Hello,

We build feed and indexing machines. On each one a feed roll, a lead screw or a small index table is turned by a separate motor, gearbox and drive cabinet. We want one rotary positioner that holds motor, gearhead and drive electronics in a single body. We would take 1,000 a year.

It must turn the load with 16.2 N m at up to 35 rpm, give 21.6 N m at standstill, and reach 75 rpm lightly loaded. The shaft also carries 200 N sideways at the middle of its key, 17 mm ahead of the mounting face. We need steps of 0.1 degree or finer, and no more than 20 minutes of arc of backlash.

The unit hangs from a NEMA 23 face: pilot 38.1 mm, four M5 screws on a 47.14 mm square. Our plates are tapped, so the screws go in from your side. Our hubs need a 1/2 inch shaft that ends 1 1/4 inch ahead of the mounting face, with a 1/8 inch square key 1 inch long. Behind the mounting face there is room for 280 mm of length, 70 mm of width and 90 mm of height, including your plugs but not our cables. Please stay under 3.5 kg.

Motor power is 48 V DC, at most 140 W, on a three-pin M8 lead. Commands come over DeviceNet on a five-pin, A-coded M12 lead that carries its own supply. Our emergency stop cuts the motor power only; the unit must then stay on the network and keep its position count. The machine has its own home sensor. Fitters set the address at the unit with a screwdriver, and must be able to change the electronics with the gearhead still bolted on.

The machines stand indoors, in dry halls.

We understand that you have a general machine shop and the usual outside firms for castings, forgings, mouldings, pressings, profiles, sheet metal, sintered parts, gears, heat treatment, plating and circuit boards.

Regards

# The design

**Torque, speed and steps in a 70 mm envelope**

At 16.2 N m and 35 rpm the shaft delivers 16.2 × 3.67 = 59 W, so the 140 W inlet leaves 81 W for losses. The torque is the hard part. A motor that fits 70 mm of width gives one to three N m, so it has to be geared.

I consider a brushless servo and a hybrid stepper. The servo would notice a stall, but it needs a feedback device and a tuned loop. The stepper is strongest at standstill, where the customer asks for the most torque, and the machine already has a home sensor. I take the stepper and accept that it runs open loop. My working values are 0.9 N m running up to 700 rpm and 1.2 N m holding, to be proved on the first motors.

At 90 percent efficiency, 20:1 gives 0.9 × 20 × 0.9 = 16.2 N m and 1.2 × 20 × 0.9 = 21.6 N m. With 16:1 I would have only 13.0 N m. With 25:1, 75 rpm would need 1,875 rpm at the motor, against 1,500 rpm here. A full step of 1.8 degrees becomes 0.09.

A worm at 20:1 and 70 percent would give 12.6 N m, and it turns the motor sideways out of the envelope. One planetary stage would need a ring 19 times its sun: under four teeth on the sun against 72. So there are two stages on one line, 5:1 and 4:1.

**Two stages inside a 60 mm square**

Both rings have 72 teeth of module 0.6. The suns have 18 and 24 teeth, the planets 27 and 24, three to a stage. At 21.6 N m each output planet loads its pin with 21.6 / (3 × 0.0144) = 500 N, or 250 N at each mesh. On a face 11.8 mm wide that bends the teeth with about 100 MPa, of some 300 that case-hardened 16MnCr5 bears in reversal. The planets are hobbed, and run on needle cages directly on hardened 5 mm pins.

I would like aluminium housings with pressed-in ring gears, but only 3.7 mm lies between the tooth roots and the M4 screw holes. There is no room for two walls, so the teeth are broached in the housings themselves, in stainless 420 with hardened teeth. Each ring has a relief beyond its teeth where the broach breaks out. The flange and adapter carry no teeth, so they are 6061, which helps the mass.

The customer's screws enter from behind, so the rings have a flute at each corner, open to the side. It clears a 9 mm washer, and a hex key's short arm reaches the head.

The first carrier has no bearing. It floats on its teeth between two thrust washers, so its planets share the load. The second sun is pressed into it on a short spline.

Backlash comes from thinning every tooth by 0.02 mm, so each mesh has 0.04 mm. At the output planets' orbit that is 0.04 / 14.4, or 9.5 minutes. The first stage adds 10.2 / 4 = 2.5. The needles' play brings the total to just under 15 by my estimate.

**A short shaft with 200 N on it**

Carrier and output shaft are one piece of 42CrMo4, turned from bar already tempered to 30 HRC. On the 10.9 mm circle left under the keyway, 21.6 N m gives 85 MPa. The key's flank in the shaft is 1.6 × 22.2 mm and takes 3,400 N, or 96 MPa.

Two 6003 bearings stand 11.5 mm apart between centres. The load hangs 27 mm ahead of the front one, which therefore carries 200 × (27 + 11.5) / 11.5 = 670 N; the rear one carries 470 N. A 6003 bears about 3.2 kN. At the keyway's end the 200 N adds 20 MPa of bending, in all 150 MPa against a yield point of about 650. Fatigue at that notch has to be worked out before release. Tilt is worse, because it moves the planets in their mesh. Wider spacing would stiffen the shaft and lengthen the unit. I preload the pair instead: the outer rings sit on both sides of a 1.5 mm wall, and a spacer of nominally 1.4 mm, ground to suit each pair, stands between the inner rings.

**The motor and its 0.1 mm air gap**

The stator has eight poles with six teeth each, the rotor 50 teeth: 360 / (4 × 50) = 1.8 degrees. The bore is 30 mm and the rotor 29.8. So small a gap settles how the parts are made. The stator pack is bonded and then honed, and the rotor teeth are ground on the finished shaft. Each bell has its spigot and bearing seat turned in one setting, and 0.02 mm of play in the bore.

At 106 stator and 84 rotor sheets a motor, the year needs 190,000 stampings, which pays for dies. M400-50A sheet, 0.5 mm thick, serves for both. The insulators are moulded in PA6-GF30, because their thin guards and pegs would be slow to machine. The copper loses about 2 × 3.4² × 0.5 = 12 W at running current.

The motor has a NEMA 23 face and a 6.35 mm shaft, so it can be tested and replaced by itself. A split sleeve and a slit collar on the hollow input pinion grip that shaft with one M4 screw. Holding 1.2 N m at a friction of 0.15 takes 1.2 / (0.15 × 0.00635) = 1.3 kN of squeeze, of about 7 kN from an M4 of class 12.9. The screw is reached through a hole in the top of the adapter.

**Electronics that stay awake and come out backwards**

Logic can draw its supply from the motor rail or, through an isolated converter, from the network lead. When the emergency stop cuts the M8 supply, the node and its count live on.

The housing could be cast or folded. An extrusion of 6063 gives ribs, board grooves, screw channels and a heat shelf in one section, and needs only sawing and a little milling before it is anodised. The cover and top panel are one bent 5052 sheet, 1.5 mm thick. The board with both plugs and three rotary switches is fixed under it.

The drive board is screwed to a 4.5 mm aluminium plate over a soft pad. Four bosses 0.4 mm high set the squeeze of the 0.5 mm pad. The plate slides in without pressure and is then screwed to the shelf from below.

A small terminal board stays on the motor with the winding's header. Eight leads loop up from the drive board to a plug on that header, with a bow of slack inside. No lead crosses a moving joint.

Bearings, needle cages, pins, seals, screws, magnets, plugs and switches are bought.

**Building and servicing it**

The gearhead is built up from the output flange. The output carrier goes in from behind with its rear bearing and the spacer; the front bearing, circlip and seal follow from the front. Then come the output ring, first carrier, input ring, and the adapter with pinion. Four M4 × 60 screws close it. The motor is assembled apart and magnetised closed, then pushed into the sleeve, bolted and clamped. The housing follows, then the boards as one pack with the cover.

To change the electronics, the fitter lifts the motor plug, takes out two screws from below and two long ones from behind, and draws the pack out to the rear.

**Against the customer's list**

- 16.2 N m to 35 rpm and 21.6 N m at standstill: not shown. The sums have nothing to spare, on an assumed motor torque and efficiency; to be tested. If short, the motor needs a longer stack, for which just under 9 mm is free if the motor is still to come off within the 280 mm.
- 75 rpm: 1,500 rpm at the motor, with falling torque; to be tested.
- 200 N on the shaft: met for static strength. I estimate that the planets shift 0.03 mm, against 0.055 that their backlash allows. At the loosest, 0.036 mm of play in the H7 seats alone gives 0.018 + 0.036 × 17 / 11.5 = 0.07 mm: missed. The seats must be closer or the bearings further apart, and then tested.
- Steps: 0.09 degree against 0.1, met.
- Backlash: just under 15 minutes estimated; to be measured.
- Mounting face, shaft and key: pilot 38.08 mm, 5.3 mm holes on 47.14, shaft 12.7 to 31.75 ahead, key 3.175 × 25.4, met.
- Length behind the face: 250.5 of 280 mm with the rear screw heads, met. Width 61 of 70 mm, met. Height 78.2 of 90 mm over the M12 plug, met.
- Mass: I estimate 2.8 to 3.1 kg, inside 3.5; to be weighed.
- 48 V and 140 W: 59 W out takes 66 W from the motor and 12 W in its copper, which leaves 62 W for the other losses; to be tested. Three-pin M8 of 4 A for 2.9 A, and five-pin, A-coded M12: met.
- Network and count through an emergency stop: provided for; to be tested. Without an encoder the count is false if the shaft coasts or is turned meanwhile. I must ask the customer whether homing will do then; if not, an encoder must be added.
- Address by screwdriver: two of the three ten-position switches cover DeviceNet's 0 to 63, met. Electronics changed with the gearhead bolted on: to be tried. Changing them in place is missed within the 280 mm of room, because drawing the long screws takes 60 mm behind the unit, about 30 mm more than there is. With that space, and access from above and below, it can be done. Without that space, the fitter must free the clamp and the four motor screws and take the motor off with its electronics: its shaft is 20.6 mm long, and 250.5 + 20.6 = 271 mm, inside the 280. That needs the same access, and a turn of the shaft by up to 360 / 20 = 18 degrees to bring the clamp screw under its hole, so an upright load must be propped first. It is to be tried on the first unit.
- 1,000 a year: the processes suit it.

The weak spots are my own trades. Without an encoder a stall goes unnoticed. Without a brake a load can turn the shaft once power is off, and the axis must then be homed again. On an upright lead screw the load could drop on someone at an emergency stop or a stall. Holding such a load safely is missed. Before release each such screw must have a spring-applied brake of its own that closes when motor power goes or the drive reports a fault and, because a stall closes no brake, a guard that cuts motor power when it is opened. The brake costs the customer room ahead of the mounting face. Its torque has to be worked out with him, and must exceed the 21.6 N m of standstill because the brake also has to catch a falling load. So do its seat on the screw and the switching of brake and guard. Until then I don't release the unit for upright screws. Neither the brake nor the guard is in the model yet. A load that drives the motor for long needs a shunt regulator at the supply, because the braking resistors take only 4 W continuously. The electronics and the clamp's access hole are unsealed, which a dry hall allows and a washdown would not. Winding and drive temperatures still need a long run at full current.

design.py (build123d, millimetres) builds the pieces and their assembly, and ends with product, the parts list, where each made piece names the folder of its shop programs. Its other words: bodies: what moves as one, the first standing still; joins: how the copies of a body hold; joints: a tree, each at 0 in the pose drawn; couples: gears, screws, belts and cables; cables: drawn only; order: each copy with the way it comes from, and how far; show: about six seconds of the product at work; stands: false if it is held, hung or bolted down; mounted: what a wall, door or bench holds; planet: wheels on a carrier; in_place: wound, tied or threaded where it sits; yearly: how many are made in a year; spec: the ratings, loads, sizes and flows of such a product; drives: what moves each axis; tools: tool points with their payload. Part 1 of 2:

FILE: design.py
"""Single-axis positioner: drive electronics, NEMA 23 hybrid stepper and 20:1 planetary gearhead on one line.

The axis runs along +x, from the motor's flange face at x = 0. Pieces on the axis are drawn about their own Z,
with their Y upward; boards and what stands on them are drawn with Z upward.
"""
import math

from build123d import *


# ---- Standard faces and fits
NEMA_SQUARE = 47.14             # NEMA 23, at the motor and at the output
PILOT_D, PILOT_H = 38.1, 1.6    # NEMA 23
EDGE = 0.3                      # broken edges
LEAD_IN = 0.5
SLIDE_FIT = 0.04                # comes off spigots
BEARING_GRIP = 0.008            # k5 journals; the outer rings stand still and slide into H7 seats
PIN_GRIP, SUN_GRIP = 0.02, 0.025  # of the planet pins, and of the second sun
CLEARANCE = {2: 2.2, 2.5: 2.9, 3: 3.4, 4: 4.5}
PITCH = {2: 0.4, 2.5: 0.45, 3: 0.5, 4: 0.7, 5: 0.8, 10: 1.0}
MOTOR_BEARING, INPUT_BEARING, OUTPUT_BEARING = (8, 22, 7), (15, 32, 9), (17, 35, 10)  # sealed 608, 6002 and 6003

# ---- Gearhead, outside
FRAME = 60
CORNER_D, BODY_D = 80, 68.5
ADAPTER_L, ADAPTER_SQUARE_L = 40.5, 25.5
INPUT_RING_L, OUTPUT_RING_L, FLANGE_T = 29.5, 29, 13
FLUTE_AT, FLUTE_R = 18.9, 5     # clear an M5 or No. 10 mounting screw with a washer of 9
MOUNT_HOLE_D, MOUNT_SINK_D = 5.3, 5.6   # only deburred, so that the head has a flat seat
ACCESS_THREAD, ACCESS_SINK_D, ACCESS_Z = 10, 11, 8
CLAMP_OFFSET = 8                # access hole and clamp screw, from the centre line
GEAR_LABEL, LABEL_T, LABEL_R = (21, 26), 0.15, 2
SEAM_X = ADAPTER_L + INPUT_RING_L
FLANGE_X = SEAM_X + OUTPUT_RING_L
OUTPUT_FACE_X = FLANGE_X + FLANGE_T

# ---- Gearhead, joints of the housing
RECESS_D, RECESS_L, SPIGOT_L = 49, 4, 3.8
SPIGOT_D = RECESS_D - SLIDE_FIT
JOINT_ORING = (47, 1)
JOINT_GROOVE_D, JOINT_GROOVE_W, JOINT_GROOVE_AT = 47.4, 1.5, 1
TIE_AT = (15, 24)                                   # four M4 screws from each end
TIE_BORE_D, TIE_THREAD_L = 7.5, 9
GEAR_TIE_L, FLANGE_SCREW_L, TIE_GRIP = 60, 16, 7.5
MOTOR_SCREW_L, MOTOR_THREAD_L = 16, 12

# ---- Gears
MODULE, PRESSURE_ANGLE = 0.6, 20
THINNING = 0.02                     # of each tooth: 12 minutes of backlash at the output
RING_TEETH, RING_ADDENDUM = 72, 0.9
INPUT_SUN, OUTPUT_SUN, PLANETS = 18, 24, 3
INPUT_PLANET, OUTPUT_PLANET = (RING_TEETH - INPUT_SUN) // 2, (RING_TEETH - OUTPUT_SUN) // 2
INPUT_RATIO, OUTPUT_RATIO = 1 + RING_TEETH / INPUT_SUN, 1 + RING_TEETH / OUTPUT_SUN
INPUT_ORBIT, OUTPUT_ORBIT = MODULE * (INPUT_SUN + INPUT_PLANET) / 2, MODULE * (OUTPUT_SUN + OUTPUT_PLANET) / 2
RING_BORE = MODULE * (RING_TEETH - 2 * RING_ADDENDUM)
RING_TEETH_TO, RING_RELIEF_D = 12, 47               # teeth end this far beyond the rear recess or face
PIN_D, CAGE_D = 5, 8                                # needle cages K 5x8
INPUT_CAGE_L, OUTPUT_CAGE_L = 8, 10
PLANET_WASHER, PLANET_FLOAT = (5.1, 10, 1), 0.2     # DIN 988
WASHER_RECESS = (10.2, 0.5)                         # in both faces of a planet: it carries its washers into the window
INPUT_PIN_L, OUTPUT_PIN_L, PIN_SUNK = 18, 20, 0.3   # each is pressed down to a shoulder in the front cheek
KNOCK_OUT_D = 3                                     # through that shoulder

# ---- Carriers, each from its rear face
CARRIER_D, WINDOW_R = 41, 3
FIRST_X, FIRST_L, FIRST_CHEEK = 40.5, 20, 4.5
FIRST_WINDOW, FIRST_BORE = (21, 11), 15.5
OUTPUT_X, OUTPUT_L, OUTPUT_CHEEK = 63, 22, 4
OUTPUT_WINDOW, OUTPUT_BORE = (19, 13), 16.2
SPLINE_BORE, SPLINE_D, SPLINE_L = 13.5, 14.7, 4     # the second sun's own teeth, shortened
REAR_THRUST, FRONT_THRUST, THRUST_FLOAT = (25, 42, 1), (8, 16, 1), 0.25
WAIST_D = CARRIER_D - 2 * LEAD_IN                   # between the cheeks; its flanks lead the planets in
INPUT_PLANET_W, OUTPUT_PLANET_W = (w - 2 * (PLANET_WASHER[2] - WASHER_RECESS[1]) - PLANET_FLOAT for _, w in (FIRST_WINDOW, OUTPUT_WINDOW))
FIRST_MESH_X = FIRST_X + FIRST_CHEEK + FIRST_WINDOW[1] / 2
SECOND_MESH_X = OUTPUT_X + OUTPUT_CHEEK + OUTPUT_WINDOW[1] / 2
SUN_X = FIRST_X + FIRST_L
SUN_L = SECOND_MESH_X + OUTPUT_WINDOW[1] / 2 - SUN_X

# ---- Output shaft
INCH = 25.4
OUTPUT_SHAFT_D, OUTPUT_SHAFT_L = INCH / 2, 1.25 * INCH
SHAFT_ROOT = 0.8                                    # fillet in the shoulder's corner
KEY, KEY_DEPTH, KEY_END = (INCH / 8, INCH / 8, INCH), 1.8, 2  # ANSI B17.1 for a 1/2 inch bore; 96 MPa on its flank at peak torque
HUB_D, HUB_L = 21.5, 0.5
BEARING_WALL_D, BEARING_WALL_L = 31, 1.5
BEARING_SET = 0.05                                  # of each inner ring toward that wall: the pair is preloaded back to back
BEARING_SPACER = (17.1, 22, BEARING_WALL_L - 2 * BEARING_SET)  # between the inner rings
OUTPUT_SHIM = (17.1, 22, 0.3)
CIRCLIP, CIRCLIP_GROOVE_W, CIRCLIP_LAND = (16.2, 21, 1), 1.1, 1.5  # DIN 471, 17
LIP_SEAL, SEAL_GRIP = (16, 35, 5), 0.1              # its land is thinner than the journal, so the bearings pass over it
INNER_BEARING_X = OUTPUT_X + OUTPUT_L + HUB_L
OUTER_BEARING_X = INNER_BEARING_X + OUTPUT_BEARING[2] + BEARING_WALL_L
INNER_RINGS_X = (INNER_BEARING_X + BEARING_SET, OUTER_BEARING_X - BEARING_SET)
CIRCLIP_X = INNER_RINGS_X[1] + OUTPUT_BEARING[2] + OUTPUT_SHIM[2]
KEY_X = OUTPUT_FACE_X + OUTPUT_SHAFT_L - KEY_END - KEY[2] / 2

# ---- Input coupling
PILOT_RECESS_L, COLLAR_ROOM_D, COLLAR_ROOM_L = 2.5, 36, 16.5
INPUT_BEARING_X, INPUT_FLOAT, INPUT_WALL_D = 20, 0.02, 26
RETAINER, RETAINER_GROOVE = (28, 33.6, 1.2), (33.7, 1.3)        # DIN 472 groove
BEARING_ORING, BEARING_GROOVE = (32, 1.5), (34.4, 2.2)
PINION_X, COLLAR_D, COLLAR_L = 3, 26, 10
PINION_BODY_D, PINION_NECK_D, PINION_NECK_L = 19.5, 9, 11
PINION_BORE, PINION_BORE_L = 9, 19
SLIT_W, SLIT_SAW_D = 1, 32
CLAMP_SCREW_L, CLAMP_SEAT = 12, 4.5
HINGE_T, HINGE_RELIEF = 2, 5                                    # the jaw bends here, opposite the screw
SLEEVE_L, SLEEVE_RIM, SLEEVE_FIT = 17, (12, 1), 0.01
PINION_L = FIRST_MESH_X + FIRST_WINDOW[1] / 2 - EDGE - PINION_X

# ---- Motor
MOTOR_AF, MOTOR_CORNER_R = 56.4, 3
BELL_L, BELL_FLANGE_T, BELL_CORNER_R, BELL_ROOT_R, BELL_HOLE_D = 12, 5, 2.5, 0.5, 5.1
MOTOR_LABEL = (29, 45)                              # along the axis, and across as seen from above
SHEET_T, STATOR_SHEETS = 0.5, 106
STATOR_L = SHEET_T * STATOR_SHEETS
STATOR_X = -BELL_L - STATOR_L
STATOR_BORE, AIR_GAP, POLES, POLE_TEETH, ROTOR_TEETH = 30, 0.1, 8, 6, 50
POLE_W, SHOE_AF, YOKE_AF, YOKE_R = 6, 35, 44, 3.5
SLOT_MOUTH, STATOR_GAP = 1.6, (1.15, 0.8)           # gap between teeth: wide, deep
MOTOR_TIE_R, MOTOR_TIE_HOLE, MOTOR_TIE_L = 25.3, 3.2, 75
LINER_T, LINER_PLAY, GUARD_H, GUARD_W, DRAFT = 0.9, 0.05, 5.3, 12, 0.5
PEG_D, PEG_L, PEG_EAR_D = 1.6, 3, 2.6               # locate an insulator in the slots' outer corners
COIL_BUILD, CROSSOVER_T, PAPER_T = 3.8, 1.4, 0.25
COIL_FROM, COIL_TO = SHOE_AF / 2 + PAPER_T, YOKE_AF / 2 - PAPER_T
LINER_AF = 2 * (COIL_TO + LINER_T)
PEG_R = (YOKE_AF / 2 - YOKE_R) / math.cos(math.pi / POLES) + YOKE_R - PAPER_T - LINER_PLAY - PEG_D / 2
BELL_ROOM_AF, BELL_ROOM_L, BELL_ROOM_R = LINER_AF + 0.4, 7.5, 3.5
BELL_HUB_D, BELL_SPIGOT_L, BELL_LIP_D = 31, 1.8, 17
BELL_FIT = 0.02                                     # of the spigots in the honed bore
REAR_BELL_L, REAR_BELL_AF, REAR_BELL_TOP = 15, 56.6, 23
TAIL_WINDOWS = [(7.6, 22), (11.2, 17.2)]            # under the motor's header, and under the winding's tails: long, wide
TAIL_WINDOW_R, TAIL_FLOOR = 2.5, 16
MOTOR_SHAFT_D, MOTOR_SHAFT_L, MOTOR_SHAFT_FIT = 6.35, 20.6, 0.01  # NEMA 23
CORE_D, CORE_FLAT, CORE_FIT, CORE_OVERHANG = 10, 4.3, 0.03, 4
CORE_COLLAR_D = 12                                                # the rotor is stacked against it
ROTOR_D, ROTOR_TOOTH = STATOR_BORE - 2 * AIR_GAP, (0.72, 1)       # tooth: wide, deep
CUP_SHEETS, MAGNET, SPACER = 21, (10.1, 27, 2.5), (10.1, 16, 1)
WAVE_WASHER, MOTOR_SHIM = (16, 21.8, 1), (16, 21.9, 0.2)
CUP_L = SHEET_T * CUP_SHEETS
ROTOR_STACK_L = 2 * CUP_L + MAGNET[2]
ROTOR_X = STATOR_X + (STATOR_L - 2 * ROTOR_STACK_L - SPACER[2]) / 2
REAR_BEARING_X, FRONT_BEARING_X = STATOR_X - CORE_OVERHANG - MOTOR_BEARING[2], CORE_OVERHANG - BELL_L

# ---- Electronics housing
HOUSING_AF, HOUSING_FLAT, HOUSING_CORNER_R, HOUSING_L = 61, 26.6, 3, 66.5
RIM_T = 2
RIBS, RIB_PITCH, RIB_W, RIB_H = 4, 5.4, 2.2, 2.6
COVER_T, COVER_BEND_R, PANEL_W, PANEL_L = 1.5, 1.5, 25, 51.7
BEND_RELIEF = 1.2
COVER_SCREW_AT, COVER_SCREW_L, COVER_THREAD_L = 23.2, 60, 5
WALL, INSIDE_R, PANEL_PLAY = 2.2, 3, 0.3
SHELF_TOP, SHELF_T = -17.7, WALL
RAIL_T, RAIL_REACH, GROOVE_PLAY = 1.8, 1.2, 0.15
SCREW_CHANNEL = (7, 1)                              # high, and its lips beyond the screw
BELL_POCKET_L = REAR_BELL_L - RIM_T + 3.5           # with the heads of the tie screws
BELL_POCKET_AF = REAR_BELL_AF + 0.4                 # milled all round
HOUSING_X = STATOR_X - RIM_T - HOUSING_L
PANEL_TOP = HOUSING_AF / 2
AXIS_H = HOUSING_AF / 2

# ---- What the panel carries, as (x, y) in the product
M8_AT, M12_AT, HEADER_AT = (-127.7, 0), (-112.8, 0), (-71.5, 0)
SWITCHES_AT = [(-86.2, 5.5), (-86.2, -5.5), (-97, 5.5)]
LEDS_AT = [(-98.2, -1), (-98.2, -8.2)]
M8_HOLE, M12_HOLE, SWITCH_HOLE, LED_HOLE = 8.4, 15.4, 4, 3.2
TICKS, TICK, TICK_FROM = 5, (0.9, 0.15, 0.3), 2.6   # each dial: long, wide, deep
PG9_D, PG9_FLAT, PG9_H, NUT_AF, NUT_H, NUT_TURN = 15.2, 7, 5.5, 18, 2.8, -8
M12_H, M12_RIM, M8_H, M8_NOSE = 17.2, 1.2, 9.6, (6.8, 3.2)
M12_KEY, M12_PIN_R, M12_SOCKET_D = 180, 2.5, 8.4   # IEC 61076-2-101, A-coded: the key lies between pins 1 and 2, and pin 5 in the middle
M12_PINS = [*((M12_PIN_R * math.cos(a), M12_PIN_R * math.sin(a)) for a in (math.radians(M12_KEY - 45 + 90 * k) for k in range(4))), (0, 0)]
PLUG_PITCH, PLUG_THREAD_H, M12_TURNS, M8_TURNS = 1, 0.4, 8, 4
M8_PINS = [(-1.2, 1.2), (1.2, -1.2), (1.2, 1.2)]
CONTACT_D, CONTACT_HOLE, PIN_TAIL = 1, 1.1, 1
WAYS, WAY_PITCH, POST, POST_HOLE, CONTACT_GRIP = 8, 2.54, 0.64, 1, 0.04
PLUG_Z, PLUG_T, PLUG_H, CAP_T = 32, 6.4, 7.5, 0.7
LEAD_D, LEAD_TOP, LEAD_BEND_R = 1.4, 37.3, 4.6
WEB_T, WEB_STRAIGHT, WEB_TURN = 0.4, 4, 60          # the ribbon's web ends so far round the bend, where it is notched for the plug
LEAD_FOOT_X, LEAD_BOW = -82, 8                      # the bow is the slack that lets the plug lift off
M8_COLLAR_D, M8_LEGS = 9.6, [(0, 4.1), (0, -4.1)]
M12_COLLAR_D, M12_LEGS = 17, [(7, 0), (-7, 0)]
SWITCH_CASE, SWITCH_ROTOR_D, SWITCH_ROTOR_H = (7.1, 7.3, 2.5), 3.6, 2.7

# ---- Boards: rear edge, then length, width and the height of the underside over the axis
BOARD_T, BOARD_X, BOARD_CORNER_R = 1.6, -133.2, 1
PANEL_BOARD = (51, 28, 24.4)
CONTROL_BOARD = (49.8, 56, 5)
HEAT_PLATE, PLATE_CORNER_R = (48.8, 44, 4.5), 3     # carries the drive board, and is screwed down on the shelf
BOSS_D, BOSS_H, PAD = 5.5, 0.4, (36, 40, 0.5)       # the bosses set the pad's squeeze
DRIVE_BOARD = (49.8, 52, SHELF_TOP + HEAT_PLATE[2] + BOSS_H)
DRIVE_SCREWS = [(x, y) for x in (3.3, 45.5) for y in (19, -19)]  # from the boards' rear edge
SHELF_SCREWS, SHELF_ACCESS_D = [(10, 0), (38.8, 0)], 5.5      # reached through the housing's floor
PLATE_THREAD, PLATE_SCREW_L, BOARD_SCREW_HOLE = 2.5, 6, 2.7
LEAD_TONGUE, POWER_NOTCH = (2.8, 23), (9, 13)
TERMINAL_BOARD, TERMINAL_X = (12.4, 27.6, REAR_BELL_TOP), -79.8
TERMINAL_SCREWS, TERMINAL_SCREW_L, TERMINAL_THREAD_L = [(-77.2, 11.2), (-77.2, -11.2)], 6, 5.5
TAIL_X, TAIL_PITCH, TAIL_D, TAIL_HOLE = -76.6, 1.9, 0.5, 0.8
POWER_LINK, PANEL_LINK, DRIVE_LINK = ((-88.5, 0), 4, 0), ((-117.3, -8), 5, 90), ((-117.5, 16), 6, 90)  # place, columns (no two alike), turn
SOCKET_H, LINK_DEPTH, LINK_BASE_H = 7, 4.5, 3.5
PANEL_BOARD_TOP = PANEL_BOARD[2] + BOARD_T
HEADER_H = PLUG_Z - REAR_BELL_TOP - BOARD_T
LEAD_DOWN_X = HEADER_AT[0] - PLUG_T / 2 - 1.4 - LEAD_BEND_R
WAYS_Y, TAILS_Y = ([(k - (WAYS - 1) / 2) * pitch for k in range(WAYS)] for pitch in (WAY_PITCH, TAIL_PITCH))


# ======================================================================== Sketches and profiles

def polar(r, degrees):
    return r * math.cos(math.radians(degrees)), r * math.sin(math.radians(degrees))


def quarters(x, y):
    """A point and its three turns about the axis."""
    return [(x, y), (-y, x), (-x, -y), (y, -x)]


def tip_d(teeth):
    return MODULE * (teeth + 2)


def stepped(z, *steps, bore=False):
    """Points (diameter, z) of a shaft or bore that starts at z. A step is (diameter, end) or (diameter, end, chamfer);
    the chamfer breaks the corners of that step which stand out."""
    points, way = [], 1 if bore else -1
    for k, (d, end, *edge) in enumerate(steps):
        edge = edge[0] if edge else EDGE
        before, after = (not 0 <= n < len(steps) or way * (steps[n][0] - d) > 2 * edge for n in (k - 1, k + 1))
        points += [(d + 2 * way * edge, z), (d, z + edge)] if before and edge else [(d, z)]
        points += [(d, end - edge), (d + 2 * way * edge, end)] if after and edge else [(d, end)]
        z = end
    return points


def half_section(outside, inside=None):
    """The face that is revolved, between two profiles that both run toward +z."""
    inside = inside or [(0, outside[0][1]), (0, outside[-1][1])]
    with BuildSketch(Plane.XZ) as section:
        with BuildLine():
            Polyline([(d / 2, z) for d, z in outside + inside[::-1]], close=True)
        make_face()
    return section.sketch


def band(d0, d1, z0, z1):
    """The half section of a plain ring or a groove."""
    return half_section([(d1, z0), (d1, z1)], [(d0, z0), (d0, z1)])


def octagon_points(across, flat=None):
    a, f = across / 2, flat / 2 if flat else across / 2 * math.tan(math.radians(22.5))
    return [p for pair in zip(quarters(a, -f), quarters(a, f)) for p in pair]


def octagon(across, radius=0, flat=None, z=0):
    with BuildSketch(Plane.XY.offset(z)) as outline:
        Polygon(*octagon_points(across, flat), align=None)
        if radius:
            fillet(outline.vertices(), radius)
    return outline.sketch


def circles(d, places, z=0):
    with BuildSketch(Plane.XY.offset(z)) as holes:
        with Locations(*places):
            Circle(d / 2)
    return holes.sketch


def frame_waste(z, flutes=False):
    """What is milled off a turned piece of the gearhead: four flats, and the flutes that clear the mounting screws."""
    with BuildSketch(Plane.XY.offset(z)) as waste:
        Circle(CORNER_D)
        Rectangle(FRAME, FRAME, mode=Mode.SUBTRACT)
        if flutes:
            with Locations(*quarters(FLUTE_AT + FRAME / 4, FLUTE_AT + FRAME / 4)):
                RectangleRounded(FRAME / 2, FRAME / 2, FLUTE_R)
    return waste.sketch


def rim_edges(part, z):
    """The outer edges of the largest face at z."""
    return max((f for f in part.faces().filter_by(Plane.XY) if abs(f.center().Z - z) < 1e-4), key=lambda f: f.area).outer_wire().edges()


def gap_half_angle(teeth, r, internal=False):
    """Half the angle of the gap between two involute teeth, at radius r."""
    pitch_r, involute = MODULE * teeth / 2, lambda a: math.tan(a) - a
    base_r = pitch_r * math.cos(math.radians(PRESSURE_ANGLE))
    opening = involute(math.acos(min(base_r / r, 1))) - involute(math.radians(PRESSURE_ANGLE))
    return math.degrees((math.pi * MODULE / 2 + THINNING) / (2 * pitch_r) + (-opening if internal else opening))


def tooth_gaps(teeth, z, first=None, internal=False):
    """All gaps of a gear. The first lies at that angle; if none is given, a tooth points along X."""
    pitch_r = MODULE * teeth / 2
    root, tip = (pitch_r + way * MODULE * (-1 if internal else 1) for way in (-1.25, 1.15))
    start = root if internal else max(root, pitch_r * math.cos(math.radians(PRESSURE_ANGLE)))
    with BuildSketch() as gap:
        with BuildLine():
            for side in (1, -1):
                at = lambda r: polar(r, side * gap_half_angle(teeth, r, internal))
                ThreePointArc(at(start), at((2 * start + tip) / 3), at(tip))
                if start != root:
                    Line(at(root), at(start))
            for r in (root, tip):
                Line(*(polar(r, side * gap_half_angle(teeth, r, internal)) for side in (1, -1)))
        make_face()
    with BuildSketch(Plane.XY.offset(z)) as gaps:
        with PolarLocations(0, teeth, 180 / teeth if first is None else first):
            add(gap.sketch)
    return gaps.sketch


TIES = quarters(*TIE_AT)
NEMA_HOLES = quarters(NEMA_SQUARE / 2, NEMA_SQUARE / 2)
MOTOR_TIES = quarters(*polar(MOTOR_TIE_R, 45))
COVER_SCREWS = [(COVER_SCREW_AT, 0), (-COVER_SCREW_AT, 0)]
PLANET_ANGLES = [k * 360 / PLANETS for k in range(PLANETS)]


def joint_groove(root_z, way):
    """The O-ring groove (diameter, from, to) of a spigot that stands on root_z and points that way."""
    return (JOINT_GROOVE_D, *sorted(root_z + way * (JOINT_GROOVE_AT + w) for w in (0, JOINT_GROOVE_W)))


def drill_depth(thread, length):
    """Tapped holes are drilled three pitches deeper than their thread."""
    return length + 3 * PITCH[thread]


# ======================================================================== Gearhead

CONE_END = ADAPTER_SQUARE_L + (CORNER_D - BODY_D) / 2
THRUST_FLOOR = FIRST_X - THRUST_FLOAT - REAR_THRUST[2]
ADAPTER_OUTSIDE = [(CORNER_D, 0), (CORNER_D, ADAPTER_SQUARE_L), (BODY_D, CONE_END), (BODY_D, ADAPTER_L),
                   (SPIGOT_D, ADAPTER_L), (SPIGOT_D, ADAPTER_L + SPIGOT_L - LEAD_IN), (SPIGOT_D - 2 * LEAD_IN, ADAPTER_L + SPIGOT_L)]
ADAPTER_INSIDE = stepped(0, (PILOT_D + SLIDE_FIT, PILOT_RECESS_L), (COLLAR_ROOM_D, COLLAR_ROOM_L),
                         (INPUT_BEARING[1] + INPUT_FLOAT, INPUT_BEARING_X + INPUT_BEARING[2], LEAD_IN),
                         (INPUT_WALL_D, THRUST_FLOOR), (REAR_THRUST[1] + 0.2, ADAPTER_L + SPIGOT_L), bore=True)
BEARING_ORING_X = INPUT_BEARING_X + INPUT_BEARING[2] / 2
ADAPTER_GROOVES = [(RETAINER_GROOVE[0], INPUT_BEARING_X - RETAINER_GROOVE[1], INPUT_BEARING_X),
                   (BEARING_GROOVE[0], BEARING_ORING_X - BEARING_GROOVE[1] / 2, BEARING_ORING_X + BEARING_GROOVE[1] / 2)]
GEAR_TIE_SEAT = SEAM_X + TIE_GRIP - GEAR_TIE_L


def make_adapter():
    with BuildPart() as adapter:
        revolve(half_section(ADAPTER_OUTSIDE, ADAPTER_INSIDE), Axis.Z)
        extrude(frame_waste(0), ADAPTER_L, mode=Mode.SUBTRACT)
        chamfer(rim_edges(adapter, 0) + rim_edges(adapter, ADAPTER_L), EDGE)
        for d, z0, z1 in ADAPTER_GROOVES:
            revolve(band(INPUT_WALL_D, d, z0, z1), Axis.Z, mode=Mode.SUBTRACT)
        d, z0, z1 = joint_groove(ADAPTER_L, 1)
        revolve(band(d, RECESS_D, z0, z1), Axis.Z, mode=Mode.SUBTRACT)
        extrude(circles(5, NEMA_HOLES), MOTOR_THREAD_L, mode=Mode.SUBTRACT)
        extrude(circles(5 - PITCH[5], NEMA_HOLES), drill_depth(5, MOTOR_THREAD_L), mode=Mode.SUBTRACT)
        extrude(circles(CLEARANCE[4], TIES), ADAPTER_L, mode=Mode.SUBTRACT)
        extrude(circles(TIE_BORE_D, TIES), GEAR_TIE_SEAT, mode=Mode.SUBTRACT)
        with Locations(Plane((-CLAMP_OFFSET, FRAME / 2, ACCESS_Z), z_dir=(0, 1, 0))):
            CounterSinkHole(ACCESS_THREAD / 2, ACCESS_SINK_D / 2, FRAME / 2 - CLAMP_OFFSET, 90)
    return adapter.part


INPUT_RING_OUTSIDE = [(BODY_D, 0), (BODY_D, INPUT_RING_L)]
INPUT_RING_INSIDE = stepped(0, (RECESS_D, RECESS_L, LEAD_IN), (RING_BORE, RECESS_L + RING_TEETH_TO, 0),
                            (RING_RELIEF_D, INPUT_RING_L - RECESS_L), (RECESS_D, INPUT_RING_L, LEAD_IN), bore=True)


def make_input_ring():
    with BuildPart() as ring:
        revolve(half_section(INPUT_RING_OUTSIDE, INPUT_RING_INSIDE), Axis.Z)
        extrude(frame_waste(0, flutes=True), INPUT_RING_L, mode=Mode.SUBTRACT)
        chamfer(rim_edges(ring, 0) + rim_edges(ring, INPUT_RING_L), EDGE)
        extrude(circles(CLEARANCE[4], TIES), INPUT_RING_L, mode=Mode.SUBTRACT)
        extrude(tooth_gaps(RING_TEETH, 0, 0, internal=True), INPUT_RING_L, mode=Mode.SUBTRACT)
    return ring.part


OUTPUT_RING_OUTSIDE = stepped(-SPIGOT_L, (SPIGOT_D, 0, LEAD_IN), (BODY_D, OUTPUT_RING_L, 0))
OUTPUT_RING_INSIDE = stepped(-SPIGOT_L, (RING_BORE, RING_TEETH_TO, 0), (RING_RELIEF_D, OUTPUT_RING_L - RECESS_L),
                             (RECESS_D, OUTPUT_RING_L, LEAD_IN), bore=True)


def make_output_ring():
    with BuildPart() as ring:
        revolve(half_section(OUTPUT_RING_OUTSIDE, OUTPUT_RING_INSIDE), Axis.Z)
        extrude(frame_waste(0, flutes=True), OUTPUT_RING_L, mode=Mode.SUBTRACT)
        chamfer(rim_edges(ring, 0) + rim_edges(ring, OUTPUT_RING_L), EDGE)
        d, z0, z1 = joint_groove(0, -1)
        revolve(band(d, RECESS_D, z0, z1), Axis.Z, mode=Mode.SUBTRACT)
        for z, way in ((0, 1), (OUTPUT_RING_L, -1)):
            extrude(circles(4, TIES, z), way * TIE_THREAD_L, mode=Mode.SUBTRACT)
            extrude(circles(4 - PITCH[4], TIES, z), way * drill_depth(4, TIE_THREAD_L), mode=Mode.SUBTRACT)
        extrude(tooth_gaps(RING_TEETH, -SPIGOT_L, 0, internal=True), OUTPUT_RING_L, mode=Mode.SUBTRACT)
    return ring.part


FLANGE_OUTSIDE = stepped(INNER_BEARING_X - FLANGE_X, (RING_RELIEF_D - 1, -SPIGOT_L), (SPIGOT_D, 0, LEAD_IN),
                         (CORNER_D, FLANGE_T, 0), (PILOT_D - SLIDE_FIT / 2, FLANGE_T + PILOT_H))
FLANGE_INSIDE = stepped(INNER_BEARING_X - FLANGE_X, (OUTPUT_BEARING[1], OUTER_BEARING_X - BEARING_WALL_L - FLANGE_X),
                        (BEARING_WALL_D, OUTER_BEARING_X - FLANGE_X, 0), (OUTPUT_BEARING[1], FLANGE_T + PILOT_H), bore=True)
FLANGE_SCREW_SEAT = FLANGE_SCREW_L - TIE_GRIP


def make_output_flange():
    with BuildPart() as flange:
        revolve(half_section(FLANGE_OUTSIDE, FLANGE_INSIDE), Axis.Z)
        extrude(frame_waste(0), FLANGE_T, mode=Mode.SUBTRACT)
        chamfer(rim_edges(flange, 0) + rim_edges(flange, FLANGE_T), EDGE)
        d, z0, z1 = joint_groove(0, -1)
        revolve(band(d, RECESS_D, z0, z1), Axis.Z, mode=Mode.SUBTRACT)
        with Locations(Plane.YX), Locations(*NEMA_HOLES):
            CounterSinkHole(MOUNT_HOLE_D / 2, MOUNT_SINK_D / 2, FLANGE_T, 90)
        with Locations(Plane.XY.offset(FLANGE_T)), Locations(*TIES):
            CounterBoreHole(CLEARANCE[4] / 2, TIE_BORE_D / 2, FLANGE_T - FLANGE_SCREW_SEAT, FLANGE_T)
        with Locations(Plane.XY.offset(FLANGE_T)):  # the mouths in the mounting face are broken
            for d, places in ((MOUNT_HOLE_D, NEMA_HOLES), (TIE_BORE_D, TIES)):
                with Locations(*places):
                    CounterSinkHole(d / 2, d / 2 + EDGE, LEAD_IN, 90)
    return flange.part


PINION_SEAT_Z = INPUT_BEARING_X - PINION_X
PINION_TEETH_Z = PINION_L - FIRST_WINDOW[1]
PINION_OUTSIDE = stepped(0, (COLLAR_D, COLLAR_L), (PINION_BODY_D, PINION_SEAT_Z),
                         (INPUT_BEARING[0] + BEARING_GRIP, PINION_SEAT_Z + INPUT_BEARING[2] + 1, LEAD_IN), (tip_d(INPUT_SUN), PINION_L))
PINION_NECK = (PINION_NECK_D, PINION_TEETH_Z - PINION_NECK_L, PINION_TEETH_Z)  # room for the hob
CLAMP_SEAT_PLANE = Plane((-CLAMP_OFFSET, CLAMP_SEAT, ACCESS_Z - PINION_X), (1, 0, 0), (0, 1, 0))
SLIT_SAW_END = (-PINION_BORE / 2, COLLAR_L + SLIT_W / 2 - SLIT_SAW_D / 2)     # X and Z of the saw's centre


def hinge_relief():
    with BuildSketch() as relief:
        SlotOverall(COLLAR_D / 2 - HINGE_T + HINGE_RELIEF / 2, HINGE_RELIEF, align=(Align.MAX, Align.CENTER))
    return Pos(COLLAR_D / 2 - HINGE_T, 0) * relief.sketch


def make_input_pinion():
    with BuildPart() as pinion:
        revolve(half_section(PINION_OUTSIDE), Axis.Z)
        revolve(band(PINION_NECK_D, COLLAR_D, *PINION_NECK[1:]), Axis.Z, mode=Mode.SUBTRACT)
        with Locations(Plane.YX):
            CounterSinkHole(PINION_BORE / 2, PINION_BORE / 2 + EDGE, PINION_BORE_L, 90)
        with Locations((0, -HINGE_RELIEF / 2, COLLAR_L)):  # frees the upper jaw and its hinge from the body
            Box(2 * COLLAR_D, COLLAR_D, SLIT_W, align=(Align.CENTER, Align.MIN, Align.MIN), mode=Mode.SUBTRACT)
        extrude(hinge_relief(), COLLAR_L + SLIT_W, mode=Mode.SUBTRACT)
        with BuildSketch(Plane.XZ):
            SlotCenterPoint((SLIT_SAW_END[0] - COLLAR_D, SLIT_SAW_END[1]), SLIT_SAW_END, SLIT_SAW_D)
        extrude(amount=SLIT_W / 2, both=True, mode=Mode.SUBTRACT)
        with BuildSketch(CLAMP_SEAT_PLANE):
            SlotCenterPoint((-CLAMP_OFFSET / 2, 0), (0, 0), TIE_BORE_D)
        extrude(amount=COLLAR_D, mode=Mode.SUBTRACT)
        with Locations(CLAMP_SEAT_PLANE):
            CounterBoreHole(4 / 2, CLEARANCE[4] / 2, CLAMP_SEAT, COLLAR_D)
        extrude(tooth_gaps(INPUT_SUN, PINION_TEETH_Z), FIRST_WINDOW[1], mode=Mode.SUBTRACT)
    return pinion.part


SLEEVE_OUTSIDE = stepped(-SLEEVE_RIM[1], (SLEEVE_RIM[0], 0, 0), (PINION_BORE - SLEEVE_FIT, SLEEVE_L))
SLEEVE_INSIDE = stepped(-SLEEVE_RIM[1], (MOTOR_SHAFT_D, SLEEVE_L), bore=True)


def make_split_sleeve():
    with BuildPart() as sleeve:
        revolve(half_section(SLEEVE_OUTSIDE, SLEEVE_INSIDE), Axis.Z)
        Box(SLEEVE_RIM[0], SLIT_W, 3 * SLEEVE_L, align=(Align.MAX, Align.CENTER, Align.CENTER), mode=Mode.SUBTRACT)
    return sleeve.part


def planet_profiles(teeth, width):
    recess, floor = WASHER_RECESS[0], width / 2 - WASHER_RECESS[1]
    return stepped(-width / 2, (tip_d(teeth), width / 2)), stepped(-width / 2, (recess, -floor, 0), (CAGE_D, floor), (recess, width / 2, 0), bore=True)


def planet(teeth, width):
    with BuildPart() as gear:
        revolve(half_section(*planet_profiles(teeth, width)), Axis.Z)
        extrude(tooth_gaps(teeth, 0), width, both=True, mode=Mode.SUBTRACT)
    return gear.part


def make_input_planet():
    return planet(INPUT_PLANET, INPUT_PLANET_W)


def make_output_planet():
    return planet(OUTPUT_PLANET, OUTPUT_PLANET_W)


def carrier_windows(window, cheek):
    """The three windows that the planets slide into, each sketched at the axis and facing outward."""
    with BuildSketch(*(Plane((0, 0, cheek + window[1] / 2), (*polar(1, a + 90), 0), (*polar(1, a), 0)) for a in PLANET_ANGLES)) as windows:
        RectangleRounded(*window, WINDOW_R)
    return windows.sketch


def pin_places(orbit):
    return [polar(orbit, a) for a in PLANET_ANGLES]


def waist(cheek, window):
    """The profile of the shallow groove round a carrier."""
    z0, z1 = cheek, cheek + window[1]
    return [(CARRIER_D, z0 - LEAD_IN), (WAIST_D, z0), (WAIST_D, z1), (CARRIER_D, z1 + LEAD_IN)]


FIRST_WAIST, OUTPUT_WAIST = waist(FIRST_CHEEK, FIRST_WINDOW), waist(OUTPUT_CHEEK, OUTPUT_WINDOW)
PIN_HOLE = PIN_D - PIN_GRIP
FIRST_OUTSIDE = stepped(0, (CARRIER_D, FIRST_L))
FIRST_INSIDE = [(FIRST_BORE + 2 * EDGE, 0), (FIRST_BORE, EDGE), (FIRST_BORE, FIRST_L - SPLINE_L), (SPLINE_BORE, FIRST_L - SPLINE_L),
                (SPLINE_BORE, FIRST_L - EDGE), (SPLINE_BORE + 2 * EDGE, FIRST_L)]


def make_first_carrier():
    with BuildPart() as carrier:
        revolve(half_section([*FIRST_OUTSIDE[:2], *FIRST_WAIST, *FIRST_OUTSIDE[2:]], FIRST_INSIDE), Axis.Z)
        extrude(carrier_windows(FIRST_WINDOW, FIRST_CHEEK), CARRIER_D, mode=Mode.SUBTRACT)
        with Locations(Plane.YX), Locations(*((y, x) for x, y in pin_places(INPUT_ORBIT))):
            CounterBoreHole(KNOCK_OUT_D / 2, PIN_HOLE / 2, PIN_SUNK + INPUT_PIN_L, FIRST_L)
        with BuildSketch():
            Circle(SPLINE_D / 2)
            add(tooth_gaps(OUTPUT_SUN, 0, 0), mode=Mode.SUBTRACT)
        extrude(amount=FIRST_L, mode=Mode.SUBTRACT)
    return carrier.part


SUN_OUTSIDE = stepped(-SPLINE_L, (SPLINE_D + SUN_GRIP, 0), (tip_d(OUTPUT_SUN), SUN_L, 0))


def make_second_sun():
    """Pressed into the first carrier up to its shoulder at z = 0."""
    with BuildPart() as sun:
        revolve(half_section(SUN_OUTSIDE), Axis.Z)
        extrude(tooth_gaps(OUTPUT_SUN, -SPLINE_L, 0), SPLINE_L + SUN_L, mode=Mode.SUBTRACT)
    return sun.part


SHOULDER_Z = OUTPUT_FACE_X + PILOT_H - OUTPUT_X
JOURNAL_END = CIRCLIP_X + CIRCLIP[2] + CIRCLIP_LAND - OUTPUT_X
OUTPUT_OUTSIDE = stepped(0, (CARRIER_D, OUTPUT_L), (HUB_D, INNER_RINGS_X[0] - OUTPUT_X, 0), (OUTPUT_BEARING[0] + BEARING_GRIP, JOURNAL_END),
                         (LIP_SEAL[0], SHOULDER_Z, LEAD_IN), (OUTPUT_SHAFT_D, OUTPUT_FACE_X + OUTPUT_SHAFT_L - OUTPUT_X, LEAD_IN))
OUTPUT_GROOVE = (CIRCLIP[0], CIRCLIP_X + CIRCLIP[2] - CIRCLIP_GROOVE_W - OUTPUT_X, CIRCLIP_X + CIRCLIP[2] - OUTPUT_X)
OUTPUT_BORE_L = OUTPUT_CHEEK + OUTPUT_WINDOW[1] + FRONT_THRUST[2] + THRUST_FLOAT


def make_output_carrier():
    with BuildPart() as carrier:
        revolve(half_section([*OUTPUT_OUTSIDE[:2], *OUTPUT_WAIST, *OUTPUT_OUTSIDE[2:]]), Axis.Z)
        fillet(carrier.edges().filter_by(GeomType.CIRCLE).filter_by(lambda e: abs(e.radius - OUTPUT_SHAFT_D / 2) < 1e-4).sort_by(Axis.Z)[0], SHAFT_ROOT)
        revolve(band(CIRCLIP[0], CARRIER_D, *OUTPUT_GROOVE[1:]), Axis.Z, mode=Mode.SUBTRACT)
        with Locations(Plane.YX):
            CounterSinkHole(OUTPUT_BORE / 2, OUTPUT_BORE / 2 + EDGE, OUTPUT_BORE_L, 90)
        extrude(carrier_windows(OUTPUT_WINDOW, OUTPUT_CHEEK), CARRIER_D, mode=Mode.SUBTRACT)
        with Locations(Plane.YX), Locations(*((y, x) for x, y in pin_places(OUTPUT_ORBIT))):
            CounterBoreHole(KNOCK_OUT_D / 2, PIN_HOLE / 2, PIN_SUNK + OUTPUT_PIN_L, OUTPUT_L)
        with BuildSketch(Plane((0, OUTPUT_SHAFT_D / 2 - KEY_DEPTH, KEY_X - OUTPUT_X), (0, 0, 1), (0, 1, 0))):
            SlotOverall(KEY[2], KEY[0])
        extrude(amount=KEY[1], mode=Mode.SUBTRACT)
    return carrier.part


def make_bearing_spacer():
    """Shorter than the flange's wall between the outer rings, and ground to suit each pair: pressed home on it, the bearings have 150 N of preload."""
    with BuildPart() as spacer:
        revolve(band(*BEARING_SPACER[:2], 0, BEARING_SPACER[2]), Axis.Z)
    return spacer.part


# ======================================================================== Motor

def bell_room(z):
    """The room for the coils' ends, round the bearing hub."""
    with BuildSketch(Plane.XY.offset(z)) as room:
        add(octagon(BELL_ROOM_AF, BELL_ROOM_R))
        Circle(BELL_HUB_D / 2, mode=Mode.SUBTRACT)
    return room.sketch


FRONT_BELL_OUTSIDE = stepped(-BELL_L - BELL_SPIGOT_L, (STATOR_BORE - BELL_FIT, -BELL_L), (CORNER_D, 0, 0), (PILOT_D, PILOT_H))
FRONT_BELL_INSIDE = stepped(-BELL_L - BELL_SPIGOT_L, (MOTOR_BEARING[1], FRONT_BEARING_X + MOTOR_BEARING[2]), (BELL_LIP_D, PILOT_H), bore=True)


def make_front_bell():
    with BuildPart() as bell:
        revolve(half_section(FRONT_BELL_OUTSIDE, FRONT_BELL_INSIDE), Axis.Z)
        with BuildSketch():
            RectangleRounded(MOTOR_AF, MOTOR_AF, BELL_CORNER_R)
        extrude(amount=2 * BELL_L, both=True, mode=Mode.INTERSECT)
        for angle in range(45, 360, 90):  # the corners are cut back to the stator's octagon
            with BuildSketch(Plane((0, 0, 0), (*polar(1, angle), 0), (*polar(1, angle - 90), 0))):
                with Locations((MOTOR_AF / 2, -BELL_FLANGE_T)):
                    RectangleRounded(MOTOR_AF, BELL_L, BELL_ROOT_R, align=(Align.MIN, Align.MAX))
            extrude(amount=MOTOR_AF / 2, both=True, mode=Mode.SUBTRACT)
        extrude(bell_room(-BELL_L), BELL_ROOM_L, mode=Mode.SUBTRACT)
        extrude(circles(BELL_HOLE_D, NEMA_HOLES), -BELL_L, mode=Mode.SUBTRACT)
        extrude(circles(3, MOTOR_TIES), -BELL_L, mode=Mode.SUBTRACT)
    return bell.part


REAR_BELL_BLANK_D = 68
REAR_SEAT_FLOOR = REAR_BEARING_X - MOTOR_SHIM[2] - WAVE_WASHER[2] - STATOR_X
REAR_BELL_OUTSIDE = stepped(-REAR_BELL_L, (REAR_BELL_BLANK_D, 0, 0), (STATOR_BORE - BELL_FIT, BELL_SPIGOT_L))
REAR_BELL_INSIDE = stepped(-REAR_BELL_L, (BELL_LIP_D - 2, REAR_SEAT_FLOOR), (MOTOR_BEARING[1], BELL_SPIGOT_L), bore=True)


def tail_window():
    """Seen from above, with X along the motor's axis."""
    with BuildSketch() as window:
        with Locations((-RIM_T, 0)):
            for size in TAIL_WINDOWS:
                RectangleRounded(*size, TAIL_WINDOW_R, align=(Align.MAX, Align.CENTER))
    return window.sketch


def make_rear_bell():
    """Its rim closes the electronics housing, which slides over the rest."""
    with BuildPart() as bell:
        extrude(octagon(REAR_BELL_AF, INSIDE_R + 1, z=-RIM_T), RIM_T - REAR_BELL_L)
        with Locations((0, REAR_BELL_TOP, 0)):  # seat of the terminal board
            Box(HOUSING_AF, HOUSING_AF, REAR_BELL_L, align=(Align.CENTER, Align.MIN, Align.MAX), mode=Mode.SUBTRACT)
        chamfer(rim_edges(bell, -REAR_BELL_L), EDGE)  # leads the housing on, and leaves the ties' heads their seat
        extrude(octagon(HOUSING_AF, HOUSING_CORNER_R, HOUSING_FLAT), -RIM_T)
        chamfer(rim_edges(bell, 0), EDGE)  # the rim stands out beyond the stator
        extrude(circles(STATOR_BORE, [(0, 0)]), BELL_SPIGOT_L)
        revolve(half_section(REAR_BELL_OUTSIDE, REAR_BELL_INSIDE), Axis.Z, mode=Mode.INTERSECT)
        extrude(bell_room(0), -BELL_ROOM_L, mode=Mode.SUBTRACT)
        with BuildSketch(Plane.ZX.offset(TAIL_FLOOR)):  # the winding's tails come up here
            add(tail_window())
        extrude(amount=REAR_BELL_TOP, mode=Mode.SUBTRACT)
        for d, depth in ((2, TERMINAL_THREAD_L), (2 - PITCH[2], drill_depth(2, TERMINAL_THREAD_L))):
            with BuildSketch(Plane.ZX.offset(REAR_BELL_TOP)):
                with Locations(*((x - STATOR_X, y) for x, y in TERMINAL_SCREWS)):
                    Circle(d / 2)
            extrude(amount=-depth, mode=Mode.SUBTRACT)
        extrude(circles(MOTOR_TIE_HOLE, MOTOR_TIES), -REAR_BELL_L, mode=Mode.SUBTRACT)
        extrude(circles(3, COVER_SCREWS, -REAR_BELL_L), COVER_THREAD_L, mode=Mode.SUBTRACT)
        extrude(circles(3 - PITCH[3], COVER_SCREWS, -REAR_BELL_L), drill_depth(3, COVER_THREAD_L), mode=Mode.SUBTRACT)
    return bell.part


def stator_slots(inset=0, z=0):
    """The eight winding slots, less inset all round."""
    with BuildSketch(Plane.XY.offset(z)) as slots:
        add(octagon(YOKE_AF - 2 * inset, YOKE_R - inset))
        add(octagon(SHOE_AF + 2 * inset), mode=Mode.SUBTRACT)
        with PolarLocations(0, POLES // 2, angular_range=180):
            Rectangle(MOTOR_AF, POLE_W + 2 * inset, mode=Mode.SUBTRACT)
    return slots.sketch


def slot_mouths(width=SLOT_MOUTH):
    with BuildSketch() as mouths:
        with PolarLocations(SHOE_AF / 2, POLES, 180 / POLES):
            Rectangle(SHOE_AF - STATOR_BORE + 2, width)
    return mouths.sketch


def stator_bore(stock=0):
    """The bore with the gaps between the teeth of each pole, and the mouths of the slots. It is honed once the stack is bonded."""
    with BuildSketch() as bore:
        Circle(STATOR_BORE / 2 - stock)
        pitch = 360 / ROTOR_TEETH
        with PolarLocations(0, POLES), PolarLocations(STATOR_BORE / 2, POLE_TEETH - 1, -pitch * (POLE_TEETH - 2) / 2, pitch * (POLE_TEETH - 1)):
            Rectangle(2 * STATOR_GAP[1], STATOR_GAP[0])
        add(slot_mouths())
    return bore.sketch


def make_stator_lamination():
    with BuildPart() as sheet:
        with BuildSketch():
            add(octagon(MOTOR_AF, MOTOR_CORNER_R))
            for opening in (stator_slots(), stator_bore(), circles(MOTOR_TIE_HOLE, MOTOR_TIES)):
                add(opening, mode=Mode.SUBTRACT)
        extrude(amount=SHEET_T)
    return sheet.part


def rotor_outline(stock=0):
    """Corners of the 50 teeth, whose tips are ground on the shaft.
    The first lies a quarter of a pitch off the flat, so a cup turned over is offset by half a pitch."""
    half, points = ROTOR_TOOTH[0] / 2, []
    for k in range(ROTOR_TEETH):
        for r, side in ((ROTOR_D / 2 - ROTOR_TOOTH[1], -1), (ROTOR_D / 2 + stock, -1), (ROTOR_D / 2 + stock, 1), (ROTOR_D / 2 - ROTOR_TOOTH[1], 1)):
            points.append(polar(r, 90 + (k + 0.25) * 360 / ROTOR_TEETH + side * math.degrees(math.asin(half / r))))
    return points

def rotor_hole():
    with BuildSketch() as hole:
        Circle(CORE_D / 2)
        with Locations((0, CORE_FLAT)):
            Rectangle(CORE_D, CORE_D, align=(Align.CENTER, Align.MIN), mode=Mode.SUBTRACT)
    return hole.sketch


def make_rotor_lamination():
    with BuildPart() as sheet:
        with BuildSketch():
            Polygon(*rotor_outline(), align=None)
            add(rotor_hole(), mode=Mode.SUBTRACT)
        extrude(amount=SHEET_T)
    return sheet.part


JOURNAL_D = MOTOR_BEARING[0] + BEARING_GRIP
CORE_FROM = REAR_BEARING_X + MOTOR_BEARING[2]
MOTOR_SHAFT_OUTSIDE = stepped(REAR_BEARING_X, (JOURNAL_D, CORE_FROM), (CORE_COLLAR_D, ROTOR_X), (CORE_D - CORE_FIT, FRONT_BEARING_X),
                              (JOURNAL_D, 0), (MOTOR_SHAFT_D - MOTOR_SHAFT_FIT, MOTOR_SHAFT_L, LEAD_IN))
SHAFT_FLAT = CORE_FLAT - CORE_FIT / 2


def make_motor_shaft():
    with BuildPart() as shaft:
        revolve(half_section(MOTOR_SHAFT_OUTSIDE), Axis.Z)
        with Locations((0, SHAFT_FLAT, 0)):
            Box(CORE_COLLAR_D, CORE_COLLAR_D, -REAR_BEARING_X, align=(Align.CENTER, Align.MIN, Align.MAX), mode=Mode.SUBTRACT)
    return shaft.part


SPACER_OUTSIDE, SPACER_INSIDE = stepped(0, (SPACER[1], SPACER[2], 0)), stepped(0, (SPACER[0], SPACER[2], 0), bore=True)


def make_rotor_spacer():
    with BuildPart() as spacer:
        revolve(half_section(SPACER_OUTSIDE, SPACER_INSIDE), Axis.Z)
    return spacer.part


def make_insulator():
    """Lies on an end of the stack at z = 0, over the slot papers' ends. Its guards keep the coils' ends in place."""
    corner, pegs = YOKE_R - PAPER_T, [polar(PEG_R, (k + 0.5) * 360 / POLES) for k in range(POLES)]
    with BuildPart() as insulator:
        with BuildSketch():
            add(octagon(LINER_AF, corner + LINER_T))
            for opening in (octagon(2 * (COIL_FROM - LINER_T)), stator_slots(PAPER_T), slot_mouths(SLOT_MOUTH + 2 * LINER_PLAY)):
                add(opening, mode=Mode.SUBTRACT)
        extrude(amount=LINER_T)
        extrude(octagon(LINER_AF, corner + LINER_T, z=LINER_T), GUARD_H - LINER_T, taper=DRAFT)
        extrude(octagon(2 * COIL_TO, corner, z=LINER_T), GUARD_H, taper=-DRAFT, mode=Mode.SUBTRACT)
        with BuildSketch(Plane.XY.offset(LINER_T)):
            with PolarLocations(COIL_FROM - LINER_T / 2, POLES):
                Rectangle(LINER_T, GUARD_W)
        extrude(amount=GUARD_H - LINER_T, taper=DRAFT)
        extrude(circles(PEG_EAR_D, pegs), LINER_T)
        extrude(circles(PEG_D, pegs), -PEG_L)
    return insulator.part


def make_slot_paper():
    """Lines one slot from end to end."""
    with BuildPart() as paper:
        with BuildSketch():
            add(stator_slots())
            add(stator_slots(PAPER_T), mode=Mode.SUBTRACT)
            add(slot_mouths(), mode=Mode.SUBTRACT)
            Polygon((0, 0), polar(MOTOR_AF, 0), polar(MOTOR_AF, 360 / POLES), align=None, mode=Mode.INTERSECT)
        extrude(amount=STATOR_L)
    return paper.part


def make_coil():
    """Wound round the pole on +X, about the middle of the stack."""
    hollow = (POLE_W + 2 * PAPER_T, STATOR_L + 2 * LINER_T)
    with BuildPart() as coil:
        with BuildSketch(Plane.YZ.offset(COIL_FROM)):
            RectangleRounded(hollow[0] + 2 * COIL_BUILD, hollow[1] + 2 * (GUARD_H - LINER_T), COIL_BUILD)
            Rectangle(*hollow, mode=Mode.SUBTRACT)
        extrude(amount=COIL_TO - COIL_FROM)
    return coil.part


# ======================================================================== Electronics housing

def housing_section():
    """The extrusion: open on top for the panel, ribbed on the lower slopes, with a shelf, grooves for two boards and channels for the screws."""
    slope = (HOUSING_AF + HOUSING_FLAT) / 2 / math.sqrt(2)
    with BuildSketch() as section:
        add(octagon(HOUSING_AF, flat=HOUSING_FLAT))
        fillet(section.vertices().filter_by(lambda v: v.Y < PANEL_TOP - 1), HOUSING_CORNER_R)
        for angle in (-45, -135):
            with PolarLocations(slope, 1, angle), GridLocations(0, RIB_PITCH, 1, RIBS):
                RectangleRounded(2 * RIB_H, RIB_W, 0.4)
        add(octagon(HOUSING_AF - 2 * WALL, INSIDE_R), mode=Mode.SUBTRACT)
        with BuildSketch(mode=Mode.PRIVATE) as inner:
            with Locations((0, SHELF_TOP)):
                Rectangle(HOUSING_AF, SHELF_T, align=(Align.CENTER, Align.MAX))
            for _, width, under in (CONTROL_BOARD, PANEL_BOARD):
                with Locations(*((side * (width / 2 - RAIL_REACH + WALL * 2), under + BOARD_T / 2) for side in (1, -1))):
                    Rectangle(WALL * 4, BOARD_T + 2 * GROOVE_PLAY + 2 * RAIL_T)
            with PolarLocations(COVER_SCREW_AT - SCREW_CHANNEL[1], len(COVER_SCREWS)):
                Rectangle(HOUSING_AF, SCREW_CHANNEL[0], align=(Align.MIN, Align.CENTER))
            add(octagon(HOUSING_AF - WALL), mode=Mode.INTERSECT)
        add(inner.sketch)
        SlotCenterToCenter(2 * COVER_SCREW_AT, CLEARANCE[3], mode=Mode.SUBTRACT)
        for _, width, under in (CONTROL_BOARD, PANEL_BOARD):
            with Locations((0, under + BOARD_T / 2)):
                Rectangle(width + 4 * GROOVE_PLAY, BOARD_T + 2 * GROOVE_PLAY, mode=Mode.SUBTRACT)
        with Locations((0, PANEL_TOP)):
            Rectangle(PANEL_W + 2 * PANEL_PLAY, 2 * (PANEL_TOP - PANEL_BOARD_TOP), mode=Mode.SUBTRACT)
    return section.sketch


SHELF_HOLES = [(y, SHELF_TOP, BOARD_X + x - HOUSING_X) for x, y in SHELF_SCREWS]


def make_housing():
    with BuildPart() as housing:
        extrude(housing_section(), HOUSING_L)
        extrude(octagon(BELL_POCKET_AF, INSIDE_R, z=HOUSING_L), -BELL_POCKET_L, mode=Mode.SUBTRACT)  # shelf, channels and rails give way to the rear bell
        with Locations(*(Plane((y, -PANEL_TOP, z), z_dir=(0, -1, 0)) for y, _, z in SHELF_HOLES)):
            CounterBoreHole(CLEARANCE[PLATE_THREAD] / 2, SHELF_ACCESS_D / 2, 2 * WALL, PANEL_TOP + SHELF_TOP)
    return housing.part


BEND_FROM = PANEL_TOP - COVER_T - COVER_BEND_R


def cover_plate(z=0):
    """The upright leg of the cover, up to where the bend begins."""
    with BuildSketch(Plane.XY.offset(z)) as plate:
        add(octagon(HOUSING_AF, HOUSING_CORNER_R, HOUSING_FLAT))
        with Locations((0, BEND_FROM)):
            Rectangle(PANEL_W + BEND_RELIEF, HOUSING_AF, align=(Align.CENTER, Align.MIN), mode=Mode.SUBTRACT)
        with Locations(*((side * (PANEL_W + BEND_RELIEF) / 2, PANEL_TOP) for side in (1, -1))):
            SlotCenterToCenter(2 * (PANEL_TOP - BEND_FROM + COVER_T / 2), BEND_RELIEF, 90, mode=Mode.SUBTRACT)
        with Locations((0, PANEL_TOP - BEND_RELIEF)):
            Rectangle(HOUSING_AF, HOUSING_AF, align=(Align.CENTER, Align.MIN), mode=Mode.SUBTRACT)
    return plate.sketch


def on_panel(places):
    """Places in the product, measured from the cover's inner face."""
    return [(x - HOUSING_X, y) for x, y in places]


def make_cover():
    """Rear cover and top panel, bent from one sheet."""
    panel = Plane((0, PANEL_TOP, 0), (0, 0, 1), (0, 1, 0))
    with BuildPart() as cover:
        extrude(cover_plate(), -COVER_T)
        extrude(circles(CLEARANCE[3], COVER_SCREWS), -COVER_T, mode=Mode.SUBTRACT)
        with BuildSketch(Plane.YZ):
            with Locations((BEND_FROM, COVER_BEND_R)):
                Circle(COVER_BEND_R + COVER_T)
                Circle(COVER_BEND_R, mode=Mode.SUBTRACT)
                Rectangle(PANEL_W, PANEL_W, align=(Align.MIN, Align.MAX), mode=Mode.INTERSECT)
            with Locations((PANEL_TOP, COVER_BEND_R)):
                Rectangle(COVER_T, PANEL_L - COVER_BEND_R, align=(Align.MAX, Align.MIN))
        extrude(amount=PANEL_W / 2, both=True)
        with BuildSketch(panel):
            for d, places in ((M8_HOLE, [M8_AT]), (M12_HOLE, [M12_AT]), (SWITCH_HOLE, SWITCHES_AT), (LED_HOLE, LEDS_AT)):
                with Locations(*on_panel(places)):
                    Circle(d / 2)
        extrude(amount=-COVER_T, mode=Mode.SUBTRACT)
        with BuildSketch(panel):
            with Locations(*on_panel(SWITCHES_AT)), PolarLocations(TICK_FROM + TICK[0] / 2, TICKS, 90):
                Rectangle(*TICK[:2])
        extrude(amount=-TICK[2], mode=Mode.SUBTRACT)
    return cover.part


def make_heat_plate():
    """Board and pad are screwed to it on the bench. It slides in along the shelf with nothing pressing on it, and is then screwed down from below."""
    with BuildPart() as plate:
        with BuildSketch():
            RectangleRounded(*HEAT_PLATE[:2], PLATE_CORNER_R, align=(Align.MIN, Align.CENTER))
        extrude(amount=HEAT_PLATE[2])
        chamfer(rim_edges(plate, 0), LEAD_IN)
        extrude(circles(BOSS_D, DRIVE_SCREWS, HEAT_PLATE[2]), BOSS_H)
        with Locations(*DRIVE_SCREWS, *SHELF_SCREWS):
            Hole(PLATE_THREAD / 2)
    return plate.part


def make_thermal_pad():
    with BuildPart() as pad:
        with BuildSketch():
            RectangleRounded(PAD[0], PAD[1], LABEL_R)
        extrude(amount=PAD[2])
    return pad.part


# ======================================================================== Boards, each from the middle of its rear edge

def on_board(x, y):
    return x - BOARD_X, y
